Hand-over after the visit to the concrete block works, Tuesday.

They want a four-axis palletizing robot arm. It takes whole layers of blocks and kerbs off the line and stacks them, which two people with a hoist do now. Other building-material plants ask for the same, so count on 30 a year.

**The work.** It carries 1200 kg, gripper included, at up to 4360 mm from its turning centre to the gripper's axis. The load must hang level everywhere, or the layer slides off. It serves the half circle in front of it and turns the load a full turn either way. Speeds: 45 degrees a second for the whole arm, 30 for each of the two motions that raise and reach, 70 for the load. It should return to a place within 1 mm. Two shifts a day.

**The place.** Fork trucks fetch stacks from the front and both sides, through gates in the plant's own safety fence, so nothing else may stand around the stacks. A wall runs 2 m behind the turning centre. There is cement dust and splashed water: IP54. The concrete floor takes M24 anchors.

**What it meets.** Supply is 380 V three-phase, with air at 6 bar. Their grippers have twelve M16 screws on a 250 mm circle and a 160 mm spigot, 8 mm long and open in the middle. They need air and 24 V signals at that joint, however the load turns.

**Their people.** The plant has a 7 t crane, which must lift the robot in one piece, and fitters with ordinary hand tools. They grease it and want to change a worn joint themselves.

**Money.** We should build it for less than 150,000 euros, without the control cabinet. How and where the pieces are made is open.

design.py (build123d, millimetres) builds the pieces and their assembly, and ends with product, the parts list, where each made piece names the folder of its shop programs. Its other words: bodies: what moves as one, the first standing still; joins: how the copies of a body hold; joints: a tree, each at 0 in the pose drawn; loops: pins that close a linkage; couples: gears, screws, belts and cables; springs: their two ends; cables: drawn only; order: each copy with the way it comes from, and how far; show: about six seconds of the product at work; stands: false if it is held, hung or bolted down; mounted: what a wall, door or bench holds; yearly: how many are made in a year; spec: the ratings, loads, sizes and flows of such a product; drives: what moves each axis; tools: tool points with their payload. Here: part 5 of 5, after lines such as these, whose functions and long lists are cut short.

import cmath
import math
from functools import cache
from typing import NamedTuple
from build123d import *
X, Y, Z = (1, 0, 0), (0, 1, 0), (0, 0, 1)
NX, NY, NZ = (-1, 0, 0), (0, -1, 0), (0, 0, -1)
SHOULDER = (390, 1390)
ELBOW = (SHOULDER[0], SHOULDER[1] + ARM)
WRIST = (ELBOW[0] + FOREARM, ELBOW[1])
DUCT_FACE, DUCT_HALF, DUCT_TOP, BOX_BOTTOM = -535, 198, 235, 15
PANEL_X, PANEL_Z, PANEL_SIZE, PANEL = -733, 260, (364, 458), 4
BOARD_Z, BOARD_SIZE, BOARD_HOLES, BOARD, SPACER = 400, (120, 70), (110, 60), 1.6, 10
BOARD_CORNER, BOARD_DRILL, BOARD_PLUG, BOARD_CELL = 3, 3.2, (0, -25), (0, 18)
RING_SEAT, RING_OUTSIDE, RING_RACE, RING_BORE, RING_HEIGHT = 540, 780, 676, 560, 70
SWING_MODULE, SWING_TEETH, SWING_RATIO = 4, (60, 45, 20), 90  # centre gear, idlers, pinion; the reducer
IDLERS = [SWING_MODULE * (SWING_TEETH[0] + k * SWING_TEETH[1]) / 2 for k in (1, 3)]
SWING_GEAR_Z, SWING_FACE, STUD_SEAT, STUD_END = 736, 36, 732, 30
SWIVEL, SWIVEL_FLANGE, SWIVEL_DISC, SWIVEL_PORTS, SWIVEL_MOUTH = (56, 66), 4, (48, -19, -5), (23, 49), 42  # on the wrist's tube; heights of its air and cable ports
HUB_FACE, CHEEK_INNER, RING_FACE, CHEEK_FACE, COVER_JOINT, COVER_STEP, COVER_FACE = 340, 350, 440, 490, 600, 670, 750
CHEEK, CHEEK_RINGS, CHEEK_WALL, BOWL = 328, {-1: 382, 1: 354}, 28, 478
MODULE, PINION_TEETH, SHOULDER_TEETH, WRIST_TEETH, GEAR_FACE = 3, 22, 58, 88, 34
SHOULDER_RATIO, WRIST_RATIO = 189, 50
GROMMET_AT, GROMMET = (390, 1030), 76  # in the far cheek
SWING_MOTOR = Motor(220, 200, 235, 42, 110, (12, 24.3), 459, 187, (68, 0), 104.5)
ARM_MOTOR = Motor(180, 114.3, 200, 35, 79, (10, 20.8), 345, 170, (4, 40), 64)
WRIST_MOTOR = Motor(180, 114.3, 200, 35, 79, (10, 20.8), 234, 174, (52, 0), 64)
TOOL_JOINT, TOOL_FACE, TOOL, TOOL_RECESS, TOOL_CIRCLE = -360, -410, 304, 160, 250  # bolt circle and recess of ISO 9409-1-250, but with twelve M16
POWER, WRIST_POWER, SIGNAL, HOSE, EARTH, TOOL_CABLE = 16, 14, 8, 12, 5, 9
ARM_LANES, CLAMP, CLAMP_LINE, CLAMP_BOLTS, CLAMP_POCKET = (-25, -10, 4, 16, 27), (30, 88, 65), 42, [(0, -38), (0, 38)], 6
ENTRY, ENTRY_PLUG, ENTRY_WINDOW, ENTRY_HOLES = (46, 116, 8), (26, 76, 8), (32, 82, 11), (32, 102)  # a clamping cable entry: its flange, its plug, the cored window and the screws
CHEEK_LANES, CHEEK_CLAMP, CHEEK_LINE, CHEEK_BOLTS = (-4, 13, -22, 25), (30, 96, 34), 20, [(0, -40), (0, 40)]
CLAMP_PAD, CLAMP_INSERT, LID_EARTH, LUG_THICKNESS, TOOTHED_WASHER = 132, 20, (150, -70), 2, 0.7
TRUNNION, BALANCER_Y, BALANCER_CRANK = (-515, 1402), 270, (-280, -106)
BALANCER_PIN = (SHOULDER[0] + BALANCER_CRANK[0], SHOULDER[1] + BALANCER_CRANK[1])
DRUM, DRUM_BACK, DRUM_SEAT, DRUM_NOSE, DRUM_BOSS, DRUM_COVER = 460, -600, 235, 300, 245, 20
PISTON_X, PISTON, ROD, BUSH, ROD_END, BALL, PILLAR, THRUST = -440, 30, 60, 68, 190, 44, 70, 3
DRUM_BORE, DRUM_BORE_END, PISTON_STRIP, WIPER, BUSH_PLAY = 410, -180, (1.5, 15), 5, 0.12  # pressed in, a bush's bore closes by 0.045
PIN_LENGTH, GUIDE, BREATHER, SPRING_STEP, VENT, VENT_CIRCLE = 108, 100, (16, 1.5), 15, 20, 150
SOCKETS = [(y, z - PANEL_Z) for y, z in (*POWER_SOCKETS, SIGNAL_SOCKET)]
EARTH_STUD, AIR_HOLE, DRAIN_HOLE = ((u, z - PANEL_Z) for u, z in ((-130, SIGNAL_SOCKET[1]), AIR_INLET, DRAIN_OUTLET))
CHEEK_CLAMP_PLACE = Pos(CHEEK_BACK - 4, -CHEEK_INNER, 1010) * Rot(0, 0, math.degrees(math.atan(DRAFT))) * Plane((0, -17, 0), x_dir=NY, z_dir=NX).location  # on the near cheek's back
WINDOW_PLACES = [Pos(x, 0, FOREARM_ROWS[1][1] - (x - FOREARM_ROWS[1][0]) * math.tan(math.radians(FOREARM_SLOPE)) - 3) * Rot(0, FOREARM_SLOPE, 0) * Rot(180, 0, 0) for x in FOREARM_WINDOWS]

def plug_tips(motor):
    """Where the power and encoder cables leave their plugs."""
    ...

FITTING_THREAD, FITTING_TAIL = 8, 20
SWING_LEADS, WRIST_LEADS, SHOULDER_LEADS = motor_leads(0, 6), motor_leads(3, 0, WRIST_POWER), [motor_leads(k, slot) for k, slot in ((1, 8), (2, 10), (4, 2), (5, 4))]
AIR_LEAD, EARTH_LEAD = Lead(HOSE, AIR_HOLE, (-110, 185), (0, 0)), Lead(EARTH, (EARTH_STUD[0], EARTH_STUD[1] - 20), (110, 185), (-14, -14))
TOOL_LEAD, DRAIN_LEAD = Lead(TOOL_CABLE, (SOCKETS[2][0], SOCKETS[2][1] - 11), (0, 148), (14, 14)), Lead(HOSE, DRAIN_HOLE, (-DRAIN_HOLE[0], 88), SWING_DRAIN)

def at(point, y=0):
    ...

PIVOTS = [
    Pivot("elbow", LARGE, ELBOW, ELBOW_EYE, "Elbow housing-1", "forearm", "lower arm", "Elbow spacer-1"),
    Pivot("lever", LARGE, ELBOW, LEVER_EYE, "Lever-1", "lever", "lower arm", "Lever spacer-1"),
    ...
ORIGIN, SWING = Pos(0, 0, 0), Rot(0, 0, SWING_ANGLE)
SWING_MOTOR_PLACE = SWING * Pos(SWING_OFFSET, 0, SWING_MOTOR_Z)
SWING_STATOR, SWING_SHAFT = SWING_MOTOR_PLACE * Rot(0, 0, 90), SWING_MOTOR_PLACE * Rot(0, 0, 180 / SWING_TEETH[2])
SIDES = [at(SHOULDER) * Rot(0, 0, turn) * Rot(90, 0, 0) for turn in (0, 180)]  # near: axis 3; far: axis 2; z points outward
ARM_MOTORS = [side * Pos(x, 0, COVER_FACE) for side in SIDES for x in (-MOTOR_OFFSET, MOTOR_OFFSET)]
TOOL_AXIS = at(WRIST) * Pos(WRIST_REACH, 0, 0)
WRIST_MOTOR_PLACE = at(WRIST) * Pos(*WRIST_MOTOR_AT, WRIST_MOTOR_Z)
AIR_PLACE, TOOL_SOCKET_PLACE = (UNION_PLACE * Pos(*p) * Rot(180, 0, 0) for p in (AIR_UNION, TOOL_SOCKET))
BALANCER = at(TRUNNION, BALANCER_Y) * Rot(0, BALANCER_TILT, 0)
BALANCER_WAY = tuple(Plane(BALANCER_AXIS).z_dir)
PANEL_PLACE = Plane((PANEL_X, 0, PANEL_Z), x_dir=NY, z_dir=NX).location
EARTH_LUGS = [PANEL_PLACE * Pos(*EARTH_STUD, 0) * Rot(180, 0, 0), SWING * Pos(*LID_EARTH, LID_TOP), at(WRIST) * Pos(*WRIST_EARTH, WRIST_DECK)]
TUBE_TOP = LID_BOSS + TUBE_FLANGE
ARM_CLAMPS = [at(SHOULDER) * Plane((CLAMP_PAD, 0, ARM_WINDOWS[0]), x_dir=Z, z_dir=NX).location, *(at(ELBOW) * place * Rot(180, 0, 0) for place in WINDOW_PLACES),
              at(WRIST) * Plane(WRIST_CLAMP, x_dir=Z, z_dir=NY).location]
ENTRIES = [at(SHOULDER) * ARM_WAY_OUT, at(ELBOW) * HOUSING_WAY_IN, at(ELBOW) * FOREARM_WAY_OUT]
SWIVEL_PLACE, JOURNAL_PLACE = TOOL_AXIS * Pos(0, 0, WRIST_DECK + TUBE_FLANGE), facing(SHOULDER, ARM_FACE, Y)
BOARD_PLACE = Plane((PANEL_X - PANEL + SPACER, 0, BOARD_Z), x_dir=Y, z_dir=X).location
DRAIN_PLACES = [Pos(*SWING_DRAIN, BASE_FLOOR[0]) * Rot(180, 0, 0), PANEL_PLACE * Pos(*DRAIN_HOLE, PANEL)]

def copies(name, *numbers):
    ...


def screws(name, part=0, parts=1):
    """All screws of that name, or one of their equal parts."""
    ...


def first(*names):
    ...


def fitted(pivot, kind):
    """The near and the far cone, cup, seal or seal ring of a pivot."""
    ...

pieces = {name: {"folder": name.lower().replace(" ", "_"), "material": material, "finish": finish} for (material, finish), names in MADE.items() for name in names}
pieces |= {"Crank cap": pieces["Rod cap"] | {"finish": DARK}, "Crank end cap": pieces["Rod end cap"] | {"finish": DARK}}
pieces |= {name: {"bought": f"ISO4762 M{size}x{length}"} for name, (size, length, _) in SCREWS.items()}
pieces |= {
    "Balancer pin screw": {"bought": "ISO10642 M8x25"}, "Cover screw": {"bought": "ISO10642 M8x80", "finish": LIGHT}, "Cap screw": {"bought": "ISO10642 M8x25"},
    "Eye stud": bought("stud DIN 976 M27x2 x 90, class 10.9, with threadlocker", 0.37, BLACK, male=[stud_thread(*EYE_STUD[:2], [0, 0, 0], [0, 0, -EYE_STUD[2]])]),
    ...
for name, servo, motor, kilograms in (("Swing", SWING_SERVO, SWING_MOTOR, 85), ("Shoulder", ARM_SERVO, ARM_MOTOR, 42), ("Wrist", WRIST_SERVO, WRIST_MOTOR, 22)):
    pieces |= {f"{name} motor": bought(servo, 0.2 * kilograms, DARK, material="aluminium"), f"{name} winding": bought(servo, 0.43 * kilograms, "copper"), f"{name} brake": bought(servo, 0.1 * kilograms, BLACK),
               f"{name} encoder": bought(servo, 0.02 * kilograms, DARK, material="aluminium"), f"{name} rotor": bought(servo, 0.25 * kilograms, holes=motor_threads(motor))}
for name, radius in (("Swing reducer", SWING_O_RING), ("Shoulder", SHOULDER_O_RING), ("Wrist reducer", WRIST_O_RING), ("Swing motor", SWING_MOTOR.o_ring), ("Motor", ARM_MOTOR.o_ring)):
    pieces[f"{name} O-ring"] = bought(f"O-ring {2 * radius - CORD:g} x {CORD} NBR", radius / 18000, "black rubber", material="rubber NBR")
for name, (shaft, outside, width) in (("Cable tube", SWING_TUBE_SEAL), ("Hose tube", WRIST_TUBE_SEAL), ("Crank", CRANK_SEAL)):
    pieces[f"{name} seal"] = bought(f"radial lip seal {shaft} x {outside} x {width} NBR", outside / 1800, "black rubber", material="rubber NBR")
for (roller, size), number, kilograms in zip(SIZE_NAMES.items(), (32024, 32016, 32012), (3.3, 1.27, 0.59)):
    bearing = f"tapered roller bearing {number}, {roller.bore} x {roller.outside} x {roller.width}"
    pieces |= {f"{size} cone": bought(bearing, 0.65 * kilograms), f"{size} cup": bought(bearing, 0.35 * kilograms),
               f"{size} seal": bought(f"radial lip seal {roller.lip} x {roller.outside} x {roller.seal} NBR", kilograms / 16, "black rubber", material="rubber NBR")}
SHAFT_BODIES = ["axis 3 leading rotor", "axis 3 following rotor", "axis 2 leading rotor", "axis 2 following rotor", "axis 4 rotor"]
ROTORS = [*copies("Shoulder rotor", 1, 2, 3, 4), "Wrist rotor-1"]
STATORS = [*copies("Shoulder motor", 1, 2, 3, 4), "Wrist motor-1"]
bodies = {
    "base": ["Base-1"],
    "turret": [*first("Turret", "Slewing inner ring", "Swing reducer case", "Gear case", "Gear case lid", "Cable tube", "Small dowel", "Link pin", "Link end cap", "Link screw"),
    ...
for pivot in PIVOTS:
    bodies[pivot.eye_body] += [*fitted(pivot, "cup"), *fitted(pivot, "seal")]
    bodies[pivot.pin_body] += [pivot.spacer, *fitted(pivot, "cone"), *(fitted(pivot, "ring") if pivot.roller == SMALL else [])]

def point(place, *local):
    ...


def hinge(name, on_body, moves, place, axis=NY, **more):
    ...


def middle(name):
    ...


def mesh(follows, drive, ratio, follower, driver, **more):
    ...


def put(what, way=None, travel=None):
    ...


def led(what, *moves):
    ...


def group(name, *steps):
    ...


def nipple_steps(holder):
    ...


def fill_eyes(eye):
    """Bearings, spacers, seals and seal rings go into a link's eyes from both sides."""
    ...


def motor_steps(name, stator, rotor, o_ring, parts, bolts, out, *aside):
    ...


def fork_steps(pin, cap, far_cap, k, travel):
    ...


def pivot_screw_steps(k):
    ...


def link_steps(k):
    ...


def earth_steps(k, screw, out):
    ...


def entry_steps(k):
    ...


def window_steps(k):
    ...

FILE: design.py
def shoulder_steps(k, out):
    # The hub's diamond pin is pressed into the reducer's output on the bench, where an anvil backs it
    steps = [group(f"shoulder reducer {k}", put([f"Shoulder reducer {part}-{k}" for part in ("case", "output", "input")]), put(f"Axis dowel-{2 * k + 1}", tuple(-c for c in out), 30)),
             put(f"Axis dowel-{2 * k + 2}", out, 30), put(f"@shoulder reducer {k}", out, 200),
             put(screws("Reducer screw", k - 1, 2), out, 150), put(screws("Hub screw", k - 1, 2), out, 320),
             put(f"Shoulder gear-{k}", out, 70), put(f"Gear washer-{k}", out, 20), put(f"Shaft lock washer-{5 + k}", out, 10), put(f"Shoulder gear screw-{k}", out, 40),
             put(f"Shoulder O-ring-{k}", out, 130), put(f"Motor cover-{k}", out, 120), put(screws("Cover screw", k - 1, 2), out, 100), put(f"Grease plug-{2 * k - 1}", Z, 30), put(f"Grease plug-{2 * k}", NZ, 30)]
    for n in (2 * k - 1, 2 * k):
        steps += motor_steps(f"shoulder motor {n}", STATORS[n - 1], ROTORS[n - 1], f"Motor O-ring-{n}", bodies[SHAFT_BODIES[n - 1]][1:], screws("Motor screw", n - 1, 6), out)
    return steps


PAST_THE_LUG = (0, 0, 160), (-70, 0, 0), (0, 0, 1000)
BALANCER_BACK = tuple(-c for c in BALANCER_WAY)
WINDOW_WAY, CHEEK_WAY = tuple(Plane(WINDOW_PLACES[0]).z_dir), tuple(Plane(CHEEK_CLAMP_PLACE).z_dir)
order = [
    group("base", put("Base-1"), put("Drain fitting-1", NZ, 30), *nipple_steps("Base-1"), put("Axis dowel-1", Z, 260), put("Swing shim-1", Z, 240)), put("@base"),
    group("swing reducer", put(first("Swing reducer case", "Swing reducer output", "Swing reducer input")), put("Cable tube seal-1", NZ, 20), put("Swing reducer O-ring-1", Z, 150), put("Axis dowel-2", Z, 30)),
    put("@swing reducer", Z, 260), put(screws("Swing output screw"), Z, 270),
    put(first("Slewing outer ring", "Slewing inner ring"), Z, 230), put(screws("Outer ring screw"), Z, 110),
    put("Turret-1", Z, 200), put(screws("Inner ring screw"), Z, 100), put(screws("Swing case screw"), Z, 100),
    put("Grommet-1", Y, 40), put("Small dowel-1", Z, 20), group("gear case", put("Gear case-1"), put("Grease plug-5", NZ, 20)),
    led(["@gear case"], *PAST_THE_LUG), put(screws("Gear case screw"), Z, 130), put("Swing gear-1", Z, 60), put(screws("Swing gear screw"), Z, 70),
    *(step for k in (1, 2) for step in (group(f"idler {k}", put(f"Idler-{k}"), put([f"Idler outer ring-{k}", f"Idler inner ring-{k}"], NZ, 45), put(f"Idler stud-{k}", NZ, 75)), put(f"@idler {k}", Z, 80))),
    put(first("Lid dowel", "Lid diamond pin"), Z, 30), led(["Gear case lid-1"], *PAST_THE_LUG), led(screws("Lid screw"), *PAST_THE_LUG), put([*copies("Stud cover", 1, 2), "Grease plug-6"], Z, 20),
    group("cable tube", put("Cable tube-1"), put("Edge guard-1", NZ, 20), put("Turret cable clamp-1", Z, 30)), put("@cable tube", Z, 510), put(screws("Cable tube screw"), Z, 25),
    *earth_steps(2, "Earth screw-1", Z), put("Cheek cable clamp-1", CHEEK_WAY, 15), put(screws("Cheek clamp screw"), CHEEK_WAY, 55),
    *motor_steps("swing motor", "Swing motor-1", "Swing rotor-1", "Swing motor O-ring-1", ["@swing pinion", *bodies["axis 1 rotor"][-3:]], screws("Motor screw", 5, 6), Z,
                 group("swing pinion", put("Swing pinion-1"), put(first("Pinion inner ring", "Pinion outer ring"), Z, 130), put("Pinion circlip-1", Z, 110))),
    # The drum is closed on slack springs, which are drawn as they work; a jacking screw then pushes the eye out to its pin, and gives way to the breather
    group("balancer", put("Balancer drum-1"), put("Guide bush-1", BALANCER_WAY, 115), put("Rod wiper-1", BALANCER_WAY, 15), put("Trunnion bush-1", NY, 45), put("Trunnion bush-2", Y, 45),
          put("Outer spring-1", BALANCER_BACK, 870), put("Inner spring-1", BALANCER_BACK, 870),
          group("piston rod", put("Balancer rod-1"), put("Piston-1", BALANCER_BACK, 50), put("Piston lock washer-1", BALANCER_BACK, 10), put("Piston screw-1", BALANCER_BACK, 80),
                put("Piston strip-1") | {"in_place": "wound"}), put("@piston rod", BALANCER_BACK, 1060),
          put("Eye stud-1", BALANCER_WAY, 55), group("rod eye", put("Rod eye-1"), put(first("Eye ring", "Rod ball"), NY, 50), *nipple_steps("Rod eye-1")), put("@rod eye", BALANCER_WAY, 55),
          put("Drum cover-1", BALANCER_BACK, 20), put(screws("Drum screw"), BALANCER_BACK, 55)),
    put("@balancer", Z, 600),
    put("Balancer pin-1", NY, 120), put(copies("Balancer pin screw", 1, 2, 3), NY, 35), put("Balancer pin-2", Y, 120), put(copies("Balancer pin screw", 4, 5, 6), Y, 35),
    group("crank", put("Crank-1"), put("Crank outer ring-1", Y, 75), put("Crank seal-1", Y, 25), *nipple_steps("Crank-1"),
          put(first("Weight dowel", "Weight diamond pin"), NY, 35), put("Counterweight-1", NY, 40), put(screws("Weight screw"), Y, 260),
          group("drive rod", put("Drive rod-1"), *fill_eyes("Drive rod-1")), put("@drive rod", Z, 500), *fork_steps("Rod pin-1", "Crank cap-1", "Crank end cap-1", 2, 210), *pivot_screw_steps(2)),
    group("arm and crank", put("Lower arm-1"), put("Arm cable clamp-1", NX, 250), put(screws("Clamp screw", 0, 4), NX, 250), *entry_steps(1),
          # The crank's bearing comes apart: its inner ring is warmed and shrunk on first, and the rollers then slide over it
          put("Crank journal-1", NY, 40), put("Crank inner ring-1", NY, 55), put("Crank retainer-1", NY, 20), put(screws("Journal screw"), NY, 120), put("@crank", NY, 110)),
    put("@arm and crank", Z, 800),
    *shoulder_steps(1, NY), *shoulder_steps(2, Y),
    led(["Balancer pin-3"], (0, -120, 0), (-100, 0, 0), (0, 0, 800)), put(copies("Balancer pin screw", 7, 8, 9), NY, 35), put("Breather-1", BALANCER_BACK, 20),
    group("forearm", put("Elbow housing-1"), *fill_eyes("Elbow housing-1"), *entry_steps(2), put(first("Forearm dowel", "Forearm diamond pin"), X, 30), put("Forearm-1", X, 30),
          put(screws("Forearm screw"), X, 65), put(screws("Lower forearm screw"), X, 60), *fill_eyes("Forearm-1"),
          *entry_steps(3), *window_steps(1), *window_steps(2), put(screws("Window screw"), WINDOW_WAY, 20)),
    put("@forearm", Z, 300),
    *fork_steps("Elbow pin-1", "Elbow cap-1", "Elbow sleeve-1", 0, 660),
    group("lever", put("Lever-1"), *fill_eyes("Lever-1")), put("@lever", Y, 180), put("Lever cap-1", Y, 30), *pivot_screw_steps(4),
    *fork_steps("Rod pin-2", "Rod cap-1", "Rod end cap-1", 3, 210), *pivot_screw_steps(3),
    group("wrist", put("Wrist-1"), put("Small dowel-2", NZ, 20),
          group("wrist reducer", put(first("Wrist reducer case", "Wrist reducer output", "Wrist reducer input")), put("Hose tube seal-1", NZ, 15), put("Wrist reducer O-ring-1", Z, 80),
                put("Wrist gear-1", Z, 20), put(screws("Wrist gear screw"), Z, 55)),
          put("@wrist reducer", NZ, 110), put(screws("Wrist case screw"), NZ, 120), put("Small dowel-3", NZ, 20), put("Tool flange-1", NZ, 20), put(screws("Tool flange screw"), NZ, 85),
          put("Hose tube-1", Z, 270), put(first("Swivel stator", "Swivel rotor"), Z, 50), put(screws("Hose tube screw"), Z, 25),
          group("union plate", put("Union plate-1"), put(copies("Swivel driver", 1, 2), Z, 10), put(screws("Driver screw"), NZ, 25)), put("@union plate", NZ, 280), put(screws("Union screw"), NZ, 40),
          put("Air union-1", NZ, 45), put("Tool socket-1", NZ, 40), put("Arm cable clamp-4", NY, 20), put(screws("Clamp screw", 3, 4), NY, 80),
          put("Grease plug-7", Z, 20), put("Grease plug-8", Y, 20), *earth_steps(3, "Earth screw-2", Z),
          *motor_steps("wrist motor", STATORS[4], ROTORS[4], "Motor O-ring-5", bodies[SHAFT_BODIES[4]][1:], screws("Motor screw", 4, 6), Z)),
    put("@wrist", X, 200), *fork_steps("Wrist pin-1", "Wrist cap-1", "Wrist end cap-1", 1, 420), *pivot_screw_steps(1),
    group("level rod", put("Level rod-1"), *fill_eyes("Level rod-1")), put("@level rod", NX, 170), *link_steps(1), *link_steps(4),
    group("upper rod", put("Upper rod-1"), *fill_eyes("Upper rod-1")), put("@upper rod", Z, 160), *link_steps(2), *link_steps(3),
    put("Base cable clamp-1", NX, 90), put("Connector box-1", NX, 80), put(screws("Box screw"), NX, 270),
    group("socket panel", put("Socket panel-1"), put([*copies("Power socket", 1, 2), "Signal socket-1"], NX, 35), put(screws("Socket screw"), NX, 40), put(["Air inlet-1", "Drain fitting-2"], NX, 30),
          *earth_steps(1, "Earth bolt-1", X), put("Earth nut-1", NX, 15)),
    put("@socket panel", NX, 90), put(screws("Panel screw"), NX, 70),
    group("battery hatch", put("Battery hatch-1"), put(copies("Board spacer", 1, 2, 3, 4), X, 10), put("Battery board-1", X, 10), put(screws("Board screw"), X, 12)),
    put("@battery hatch", NX, 90), put(screws("Hatch screw"), NX, 70),
]

# Supply rails, all from the controller's cabinet, which is left out
#   380 V three-phase from six servo drives, behind the cabinet's main breaker and fuses: 4 x 6 mm2 to the swing motor (29 A, 70 A peak) and to each shoulder motor (26 A, 65 A peak),
#     4 x 2.5 mm2 to the wrist motor (12 A, 28 A peak). Power socket 1 feeds axes 1 and 3, power socket 2 axes 2 and 4.
#   24 V, 1.5 A a brake, from the cabinet's brake relays: one pair in each power cable.
#   5 V, 0.2 A an encoder, with its serial pair and the winding's thermistor, from each drive: one screened cable a motor from the signal socket.
#   3.6 V, 0.3 mA, from the battery board, behind a fuse and a diode: keeps the six encoders' turn counts; its lead joins the encoder cables at the signal socket.
#   Earth: a core in each power cable, a bond from the power sockets to the panel, and one from there to the turret and on to the wrist.
#   The stop buttons on pendant and cabinet cut the drives and the brake relays, on two channels; the arm carries none.
#   24 V, 3 A, fused in the cabinet, and eight inputs and outputs for the gripper's valves and sensors: one 12-core torsion cable from the signal socket, through the swivel's slip ring, to the socket in the tool flange.
#   Grease: a hose leads from the bottom of the swing reducer to the plugged fitting on the socket panel.
#   Across elbow and wrist the lines hang in free loops, 535 and 720 long, which are clamped at both ends.
#   From the turret to the wrist they run in a woven chafe sleeve, which is not drawn


def run(d, finish, *stations):
    """A cable through (body, point) or (body, point, direction); a missing direction is that of the neighbouring points."""
    through_points = []
    for k, (body, place, *way) in enumerate(stations):
        if not way:
            way = [(Vector(stations[k + 1][1]) - Vector(place)).normalized() + (Vector(place) - Vector(stations[k - 1][1])).normalized()]
        through_points.append([body, [round(c, 1) for c in place], [round(c, 3) for c in Vector(way[0]).normalized()]])
    return {"d": d, "finish": finish, "through": through_points}


def up_the_tube(lead, depth=20):
    """From the panel through the clamp in the base's duct and up the cable tube of axis 1 to the turret's clamp; the cables twist in between."""
    (y, z), (u, v) = lead.lane, lead.slot
    return [("base", point(PANEL_PLACE, *lead.start, -depth), X), ("base", (DUCT_FACE - 5, y, z), X), ("base", (DUCT_FACE + CLAMP_INSERT + 5, y, z), X), ("base", (u - 230, (y + v) / 2, z)),
            ("base", (u, v, 335), Z), ("turret", (u, v, TUBE_TOP - CLAMP_INSERT - 5), Z), ("turret", (u, v, TUBE_TOP + 6), Z)]


def plug_in(body, place, motor, which):
    """A straight approach to a motor's power (0) or encoder (1) plug."""
    x, y, z = plug_tips(motor)[which]
    way = tuple(Plane(place).y_dir)
    return [(body, point(place, x, y - 15, z), way), (body, point(place, x, y, z), way)]


def past_the_cheek(k, which):
    """To the k-th shoulder motor: through the clamp behind the near cheek, or through the grommet in the far one."""
    tip, fore = Vector(point(ARM_MOTORS[k], *plug_tips(ARM_MOTOR)[which])), math.copysign(1, ARM_MOTORS[k].position.X - SHOULDER[0])
    if k < 2:
        x, y, z = point(CHEEK_CLAMP_PLACE, 0, CHEEK_LANES[2 * k + which], CHEEK_LINE)
        return [("turret", (x - 20, -190, z - 15)), ("turret", (x, y, z), NY), ("turret", (x + 6, -CHEEK_FACE - 15, z), NY), ("turret", (tip.X - 100, tip.Y + 110, z + 55))]
    x, z = GROMMET_AT[0] + 10 * fore, GROMMET_AT[1] + 8 - 20 * which
    return [("turret", (x - 220, 190, z - 55)), ("turret", (x, RING_FACE - 10, z), Y), ("turret", (x, CHEEK_FACE + 20, z), Y), ("turret", (SHOULDER[0] + fore * 85, tip.Y - 100 - 60 * which, z + 27))]


def along_the_arm(k):
    """The k-th line: through the hub on the shoulder's line, up the lower arm, in a loop across the elbow, along the forearm, and in a loop to the clamp on the wrist."""
    (sx, sz), (ex, ez), (wx, wz), y = SHOULDER, ELBOW, WRIST, ARM_LANES[k]
    clamps = [[(body, point(place, way * x, y, CLAMP_LINE), tuple(Plane(place).x_dir * way)) for x in (-CLAMP[0] / 2, CLAMP[0] / 2)]
              for body, place, way in zip(("lower arm", "forearm", "forearm", "wrist"), ARM_CLAMPS, (1, 1, 1, -1))]
    entries = [[(body, point(place, 0, y, z), Z) for z in (-CHEEK_WALL - 4, ENTRY[2])[::way]] for body, place, way in zip(("lower arm", "forearm", "forearm"), ENTRIES, (1, -1, 1))]
    return [("turret", (120, y, 1030)), ("lower arm", (sx + 10, y, sz - 10)), *clamps[0], ("lower arm", (sx + 50, y - 45, sz + 900)), *entries[0],
            ("lower arm", (ex + 65, y - 122, ez - 174), (1, 0, 0.5)), ("forearm", (ex + 208, -35, ez - 152 - y), Y), *entries[1],
            ("forearm", (ex + 300, y + 20, ez + 135), X), *clamps[1], ("forearm", (ex + 1280, y, ez + 110)), *clamps[2], ("forearm", (ex + 1920, y, ez - 25), X), *entries[2],
            ("forearm", (wx + 45, 42 + 0.7 * y, wz + 290 - 0.7 * y), (1, 0.2, 0)), *clamps[3]]


def into_the_swivel(port):
    return [("wrist", point(SWIVEL_PLACE, 0, SWIVEL_MOUTH, SWIVEL_PORTS[port]), NY)]


def down_the_tube(place, nose, tail):
    """From the swivel's rotor to a fitting in the union plate, with which it turns."""
    x, y, _ = point(place)
    return [("flange", (x, y, SWIVEL_PLACE.position.Z + SWIVEL_DISC[1] - nose), NZ), ("flange", point(place, 0, 0, -tail), NZ)]


cables = []
for which, finish in enumerate(("#33302e rubber", "black rubber")):
    round_the_motor = [(-150, -190, 915), (-275 - 16 * which, -420, 935), (-290 - 14 * which, -590, 1000 + 150 * which), point(SWING_STATOR, -70, -235 + 60 * which, plug_tips(SWING_MOTOR)[which][2] - 10)]
    cables.append(run(SWING_LEADS[which].d, finish, *up_the_tube(SWING_LEADS[which]), *(("turret", p) for p in round_the_motor), *plug_in("turret", SWING_STATOR, SWING_MOTOR, which)))
    for k, (place, leads) in enumerate(zip(ARM_MOTORS, SHOULDER_LEADS)):
        cables.append(run(leads[which].d, finish, *up_the_tube(leads[which]), *past_the_cheek(k, which), *plug_in("turret", place, ARM_MOTOR, which)))
    to_the_front = [(95 + 8 * which, 205, 30 + 20 * which), (128, 60, 45 + 50 * which), (115, -115, plug_tips(WRIST_MOTOR)[which][2] - 40), (50, -220 + 45 * which, plug_tips(WRIST_MOTOR)[which][2] - 5)]
    cables.append(run(WRIST_LEADS[which].d, finish, *up_the_tube(WRIST_LEADS[which]), *along_the_arm(which), *(("wrist", point(WRIST_MOTOR_PLACE, *p)) for p in to_the_front),
                      *plug_in("wrist", WRIST_MOTOR_PLACE, WRIST_MOTOR, which)))
cables += [
    run(HOSE, "black plastic", *up_the_tube(AIR_LEAD, 16), *along_the_arm(2), *into_the_swivel(0)), run(HOSE, "black plastic", *down_the_tube(AIR_PLACE, 12, FITTING_TAIL)),
    run(TOOL_CABLE, "black rubber", *up_the_tube(TOOL_LEAD), *along_the_arm(4), *into_the_swivel(1)), run(TOOL_CABLE, "black rubber", *down_the_tube(TOOL_SOCKET_PLACE, -2, 12)),
    run(HOSE, "black plastic", ("base", point(DRAIN_PLACES[1], 0, 0, -FITTING_TAIL), X), *(("base", (x, *DRAIN_LEAD.lane), X) for x in (DUCT_FACE - 5, DUCT_FACE + CLAMP_INSERT + 5, -200)),
        ("base", point(DRAIN_PLACES[0], 0, 0, 28), Z)),
    run(5, "black rubber", ("base", point(BOARD_PLACE, *BOARD_PLUG, BOARD + 6), X), ("base", point(BOARD_PLACE, 0, -85, 55), NZ), ("base", point(PANEL_PLACE, SOCKETS[2][0], SOCKETS[2][1] + 11, -20), NX)),
    run(EARTH, "#9bb51e plastic", ("base", point(EARTH_LUGS[0], 0, 22, 3), (1, 0, -1)), ("base", point(EARTH_LUGS[0], 0, 65, 52), NZ), ("base", point(PANEL_PLACE, SOCKETS[0][0] - 48, SOCKETS[0][1] + 10, -20), NX)),
    run(EARTH, "#9bb51e plastic", *up_the_tube(EARTH_LEAD, 2), ("turret", (-55, -70, TUBE_TOP + 45)), ("turret", point(EARTH_LUGS[1], 0, 20, 2), NZ)),
    run(EARTH, "#9bb51e plastic", ("turret", point(EARTH_LUGS[1], 0, 17, 2), Z), ("turret", (-30, -60, 950)), *along_the_arm(3), ("wrist", point(EARTH_LUGS[2], 0, 20, 2), NZ)),
]


product = {
    "name": "Four-axis palletizing robot, 1200 kg",
    "yearly": 30,
    "pieces": pieces,
    "bodies": bodies,
    # The flat joints of the gear rooms, the reducers' output faces, the box, its panel and its hatch close on liquid gasket, which has no thickness here
    "joins": [
        *([part, p.eye, "press"] for p in PIVOTS for kind in ("cup", "seal") for part in fitted(p, kind)),
        *([f"{part}-{k}", holder.format(k), "press"] for k in (1, 2) for part, holder in (
            ("Idler outer ring", "Idler-{}"), ("Idler inner ring", "Idler stud-{}"), ("Trunnion bush", "Balancer drum-1"), ("Stud cover", "Gear case lid-1"))),
        *([*first(f"{joint} {pin}", holder), "press"] for joint, holder in (("Lid", "Gear case"), ("Weight", "Crank"), ("Forearm", "Elbow housing")) for pin in ("dowel", "diamond pin")),
        *([stud, "Gear case-1", "glue"] for stud in copies("Idler stud", 1, 2)),  # retaining compound, which also seals them
        *([f"{part}-{k}", holder, "press"] for part, holders in (
            ("Axis dowel", ["Base-1", "Swing reducer case-1", "Shoulder reducer output-1", "Turret-1", "Shoulder reducer output-2", "Turret-1"]),
            ("Small dowel", first("Turret", "Wrist", "Wrist reducer output"))) for k, holder in enumerate(holders, 1)),
        *([*first(cap, fork), "press"] for cap, fork in (("Elbow cap", "Lower arm"), ("Wrist cap", "Wrist"), ("Crank cap", "Crank"), ("Rod cap", "Elbow housing"))),
        ["Crank outer ring-1", "Crank-1", "press"], ["Crank seal-1", "Crank-1", "press"], ["Crank inner ring-1", "Crank journal-1", "press"], ["Eye ring-1", "Rod eye-1", "press"], ["Rod wiper-1", "Balancer drum-1", "press"],
        ["Cable tube seal-1", "Swing reducer output-1", "press"], ["Hose tube seal-1", "Wrist reducer output-1", "press"], ["Guide bush-1", "Balancer drum-1", "press"],
        ["Pinion inner ring-1", "Swing pinion-1", "press"],
        ["Base cable clamp-1", "Base-1", "press"], ["Turret cable clamp-1", "Cable tube-1", "press"], ["Edge guard-1", "Cable tube-1", "press"],
    ],
    "joints": [
        hinge("axis 1", "base", "turret", Pos(0, 0, RING_SEAT + 40), Z, range=[-180, 180]),
        # The controller sets all limits; the seats for a cell's own stops are tapped but empty. It keeps axes 2 and 3 within 66 degrees of each other, which gives the reach of 4360.
        hinge("axis 2", "turret", "lower arm", at(SHOULDER, RING_FACE), range=[-90, 50], after={"axis 3": -20}),
        hinge("axis 3", "turret", "crank", at(SHOULDER, -RING_FACE), range=[-115, 20], after={"axis 2": -47.5}),
        # The passive pivots, to the trunnion, don't turn all round: they go as far as the loops take them (elbow +-66, wrist -20 to 115, trunnion -10 to 30)
        hinge("elbow", "lower arm", "forearm", middle("elbow")),
        hinge("drive rod foot", "crank", "drive rod", middle("drive rod foot")),
        hinge("lever", "lower arm", "lever", middle("lever")),
        hinge("level rod foot", "turret", "level rod", middle("level rod foot")),
        hinge("upper rod root", "lever", "upper rod", middle("upper rod root")),
        hinge("wrist", "forearm", "wrist", middle("wrist")),
        hinge("axis 4", "wrist", "flange", TOOL_AXIS * Pos(0, 0, TOOL_JOINT + 45), Z, range=[-360, 360]),
        hinge("trunnion", "turret", "balancer drum", BALANCER),
        {"name": "balancer", "type": "slide", "on": "balancer drum", "moves": "balancer rod", "at": point(BALANCER, DRUM_NOSE - WIPER - GUIDE / 2, 0, 0), "axis": list(BALANCER_WAY), "range": [-32, 225]},
        hinge("axis 1 input", "turret", "axis 1 input", Pos(0, 0, RING_SEAT), Z),
        *(hinge(name, "turret", name, SWING * Pos(x, 0, SWING_GEAR_Z + SWING_FACE / 2), Z) for name, x in zip(("inner idler", "outer idler"), IDLERS)),
        hinge("axis 1 rotor", "turret", "axis 1 rotor", SWING_MOTOR_PLACE * Pos(0, 0, 100), Z),
        *(hinge(f"axis {axis} input", "turret", f"axis {axis} input", side * Pos(0, 0, CHEEK_FACE)) for axis, side in zip((3, 2), SIDES)),
        *(hinge(name, "turret", name, place * Pos(0, 0, 100)) for name, place in zip(SHAFT_BODIES, ARM_MOTORS)),
        hinge("axis 4 input", "wrist", "axis 4 input", TOOL_AXIS * Pos(0, 0, TOOL_JOINT + 60), Z),
        hinge("axis 4 rotor", "wrist", "axis 4 rotor", WRIST_MOTOR_PLACE * Pos(0, 0, 100), Z),
    ],
    "loops": [
        *({"between": between, "at": point(middle(name)), "axis": list(NY)} for name, between in (
            ("drive rod head", ["drive rod", "forearm"]), ("level rod head", ["level rod", "lever"]), ("upper rod tip", ["upper rod", "wrist"]))),
        {"between": ["balancer rod", "lower arm"], "at": point(at(BALANCER_PIN, BALANCER_Y)), "axis": list(NY)},
    ],
    "couples": [
        mesh("axis 1 input", "axis 1", SWING_RATIO, "Swing reducer input-1", "Swing reducer output-1", unit=True),
        mesh("inner idler", "axis 1 input", -SWING_TEETH[0] / SWING_TEETH[1], "Idler-1", "Swing gear-1"),
        mesh("outer idler", "inner idler", -1, "Idler-2", "Idler-1"),
        mesh("axis 1 rotor", "outer idler", -SWING_TEETH[1] / SWING_TEETH[2], "Swing pinion-1", "Idler-2"),
        *(mesh(f"axis {axis} input", f"axis {axis}", SHOULDER_RATIO, f"Shoulder reducer input-{k}", f"Shoulder reducer output-{k}", unit=True) for k, axis in ((1, 3), (2, 2))),
        *(mesh(body, f"{body[:6]} input", -SHOULDER_TEETH / PINION_TEETH, f"Pinion-{k + 1}", f"Shoulder gear-{k // 2 + 1}") for k, body in enumerate(SHAFT_BODIES[:4])),
        mesh("axis 4 input", "axis 4", WRIST_RATIO, "Wrist reducer input-1", "Wrist reducer output-1", unit=True),
        mesh("axis 4 rotor", "axis 4 input", -WRIST_TEETH / PINION_TEETH, "Pinion-5", "Wrist gear-1"),
    ],
    "springs": [{"copy": spring, "from": ["balancer rod", point(BALANCER, PISTON_X + x, 0, 0)], "to": ["balancer drum", point(BALANCER, DRUM_SEAT + x, 0, 0)]}
                for spring, x in zip(first("Outer spring", "Inner spring"), (0, SPRING_STEP))],
    # At 80% efficiency the motors give 70 x 270 = 15, 2 x 48 x 498 = 38 and 19 x 200 = 3 kN m; the reducers' ratings are the limit.
    # A shoulder reducer bears 20 x (15 / 5)^0.3 = 27.5 kN m for its rated life at the axis's 5 rpm, 50 in starting and braking, and 100 in an emergency stop.
    # With the balancer, weight and payload ask 27.4 kN m of axis 2 and 26 of axis 3 at most; the rest of the 50 brings each to full speed in under a second.
    # Axes 2 and 3 each have two motors on one gear; "by" names the leading one, and the ratings are the pair's
    "drives": [
        {"joint": "axis 1", "by": first("Swing motor", "Swing rotor"), "rated": 12000, "peak": 30000, "speed": 45, "brake": True},
        {"joint": "axis 2", "by": [STATORS[2], ROTORS[2]], "rated": 27500, "peak": 50000, "speed": 30, "brake": True},
        {"joint": "axis 3", "by": [STATORS[0], ROTORS[0]], "rated": 27500, "peak": 50000, "speed": 30, "brake": True},
        {"joint": "axis 4", "by": [STATORS[4], ROTORS[4]], "rated": 2000, "peak": 5000, "speed": 70, "brake": True},
    ],
    "tools": [{"on": "Tool flange-1", "at": point(TOOL_AXIS, 0, 0, TOOL_FACE), "payload_kg": 1200}],
    "cables": cables,
    "order": order,
    "show": [
        {"move": {"axis 2": -38, "axis 3": -52}, "seconds": 1.3},
        {"move": {"axis 2": 5, "axis 3": -5}, "seconds": 1.2},
        {"move": {"axis 1": -100, "axis 4": 190}, "seconds": 1.6},
        {"move": {"axis 2": -55, "axis 3": -62}, "seconds": 1.3},
        {"move": {"axis 2": 20, "axis 3": 8}, "seconds": 1.3},
        {"move": {"axis 1": 0, "axis 2": 0, "axis 3": 0, "axis 4": 0}, "seconds": 1.3},
    ],
    # It is anchored to the floor with twelve M24 of the site's, and works behind the cell's fence.
    "stands": False,
    "mounted": ["Base-1"],
    "spec": {"grams": 6302000, "volts": 380, "ip": 54, "mates": [["Tool flange-1", "PCD 250"]],
             "flows": [{"of": "air", "bar": 6, "in": point(PANEL_PLACE, *AIR_HOLE, PANEL + 24), "out": point(AIR_PLACE, 0, 0, 8), "bore": 8}]},
}
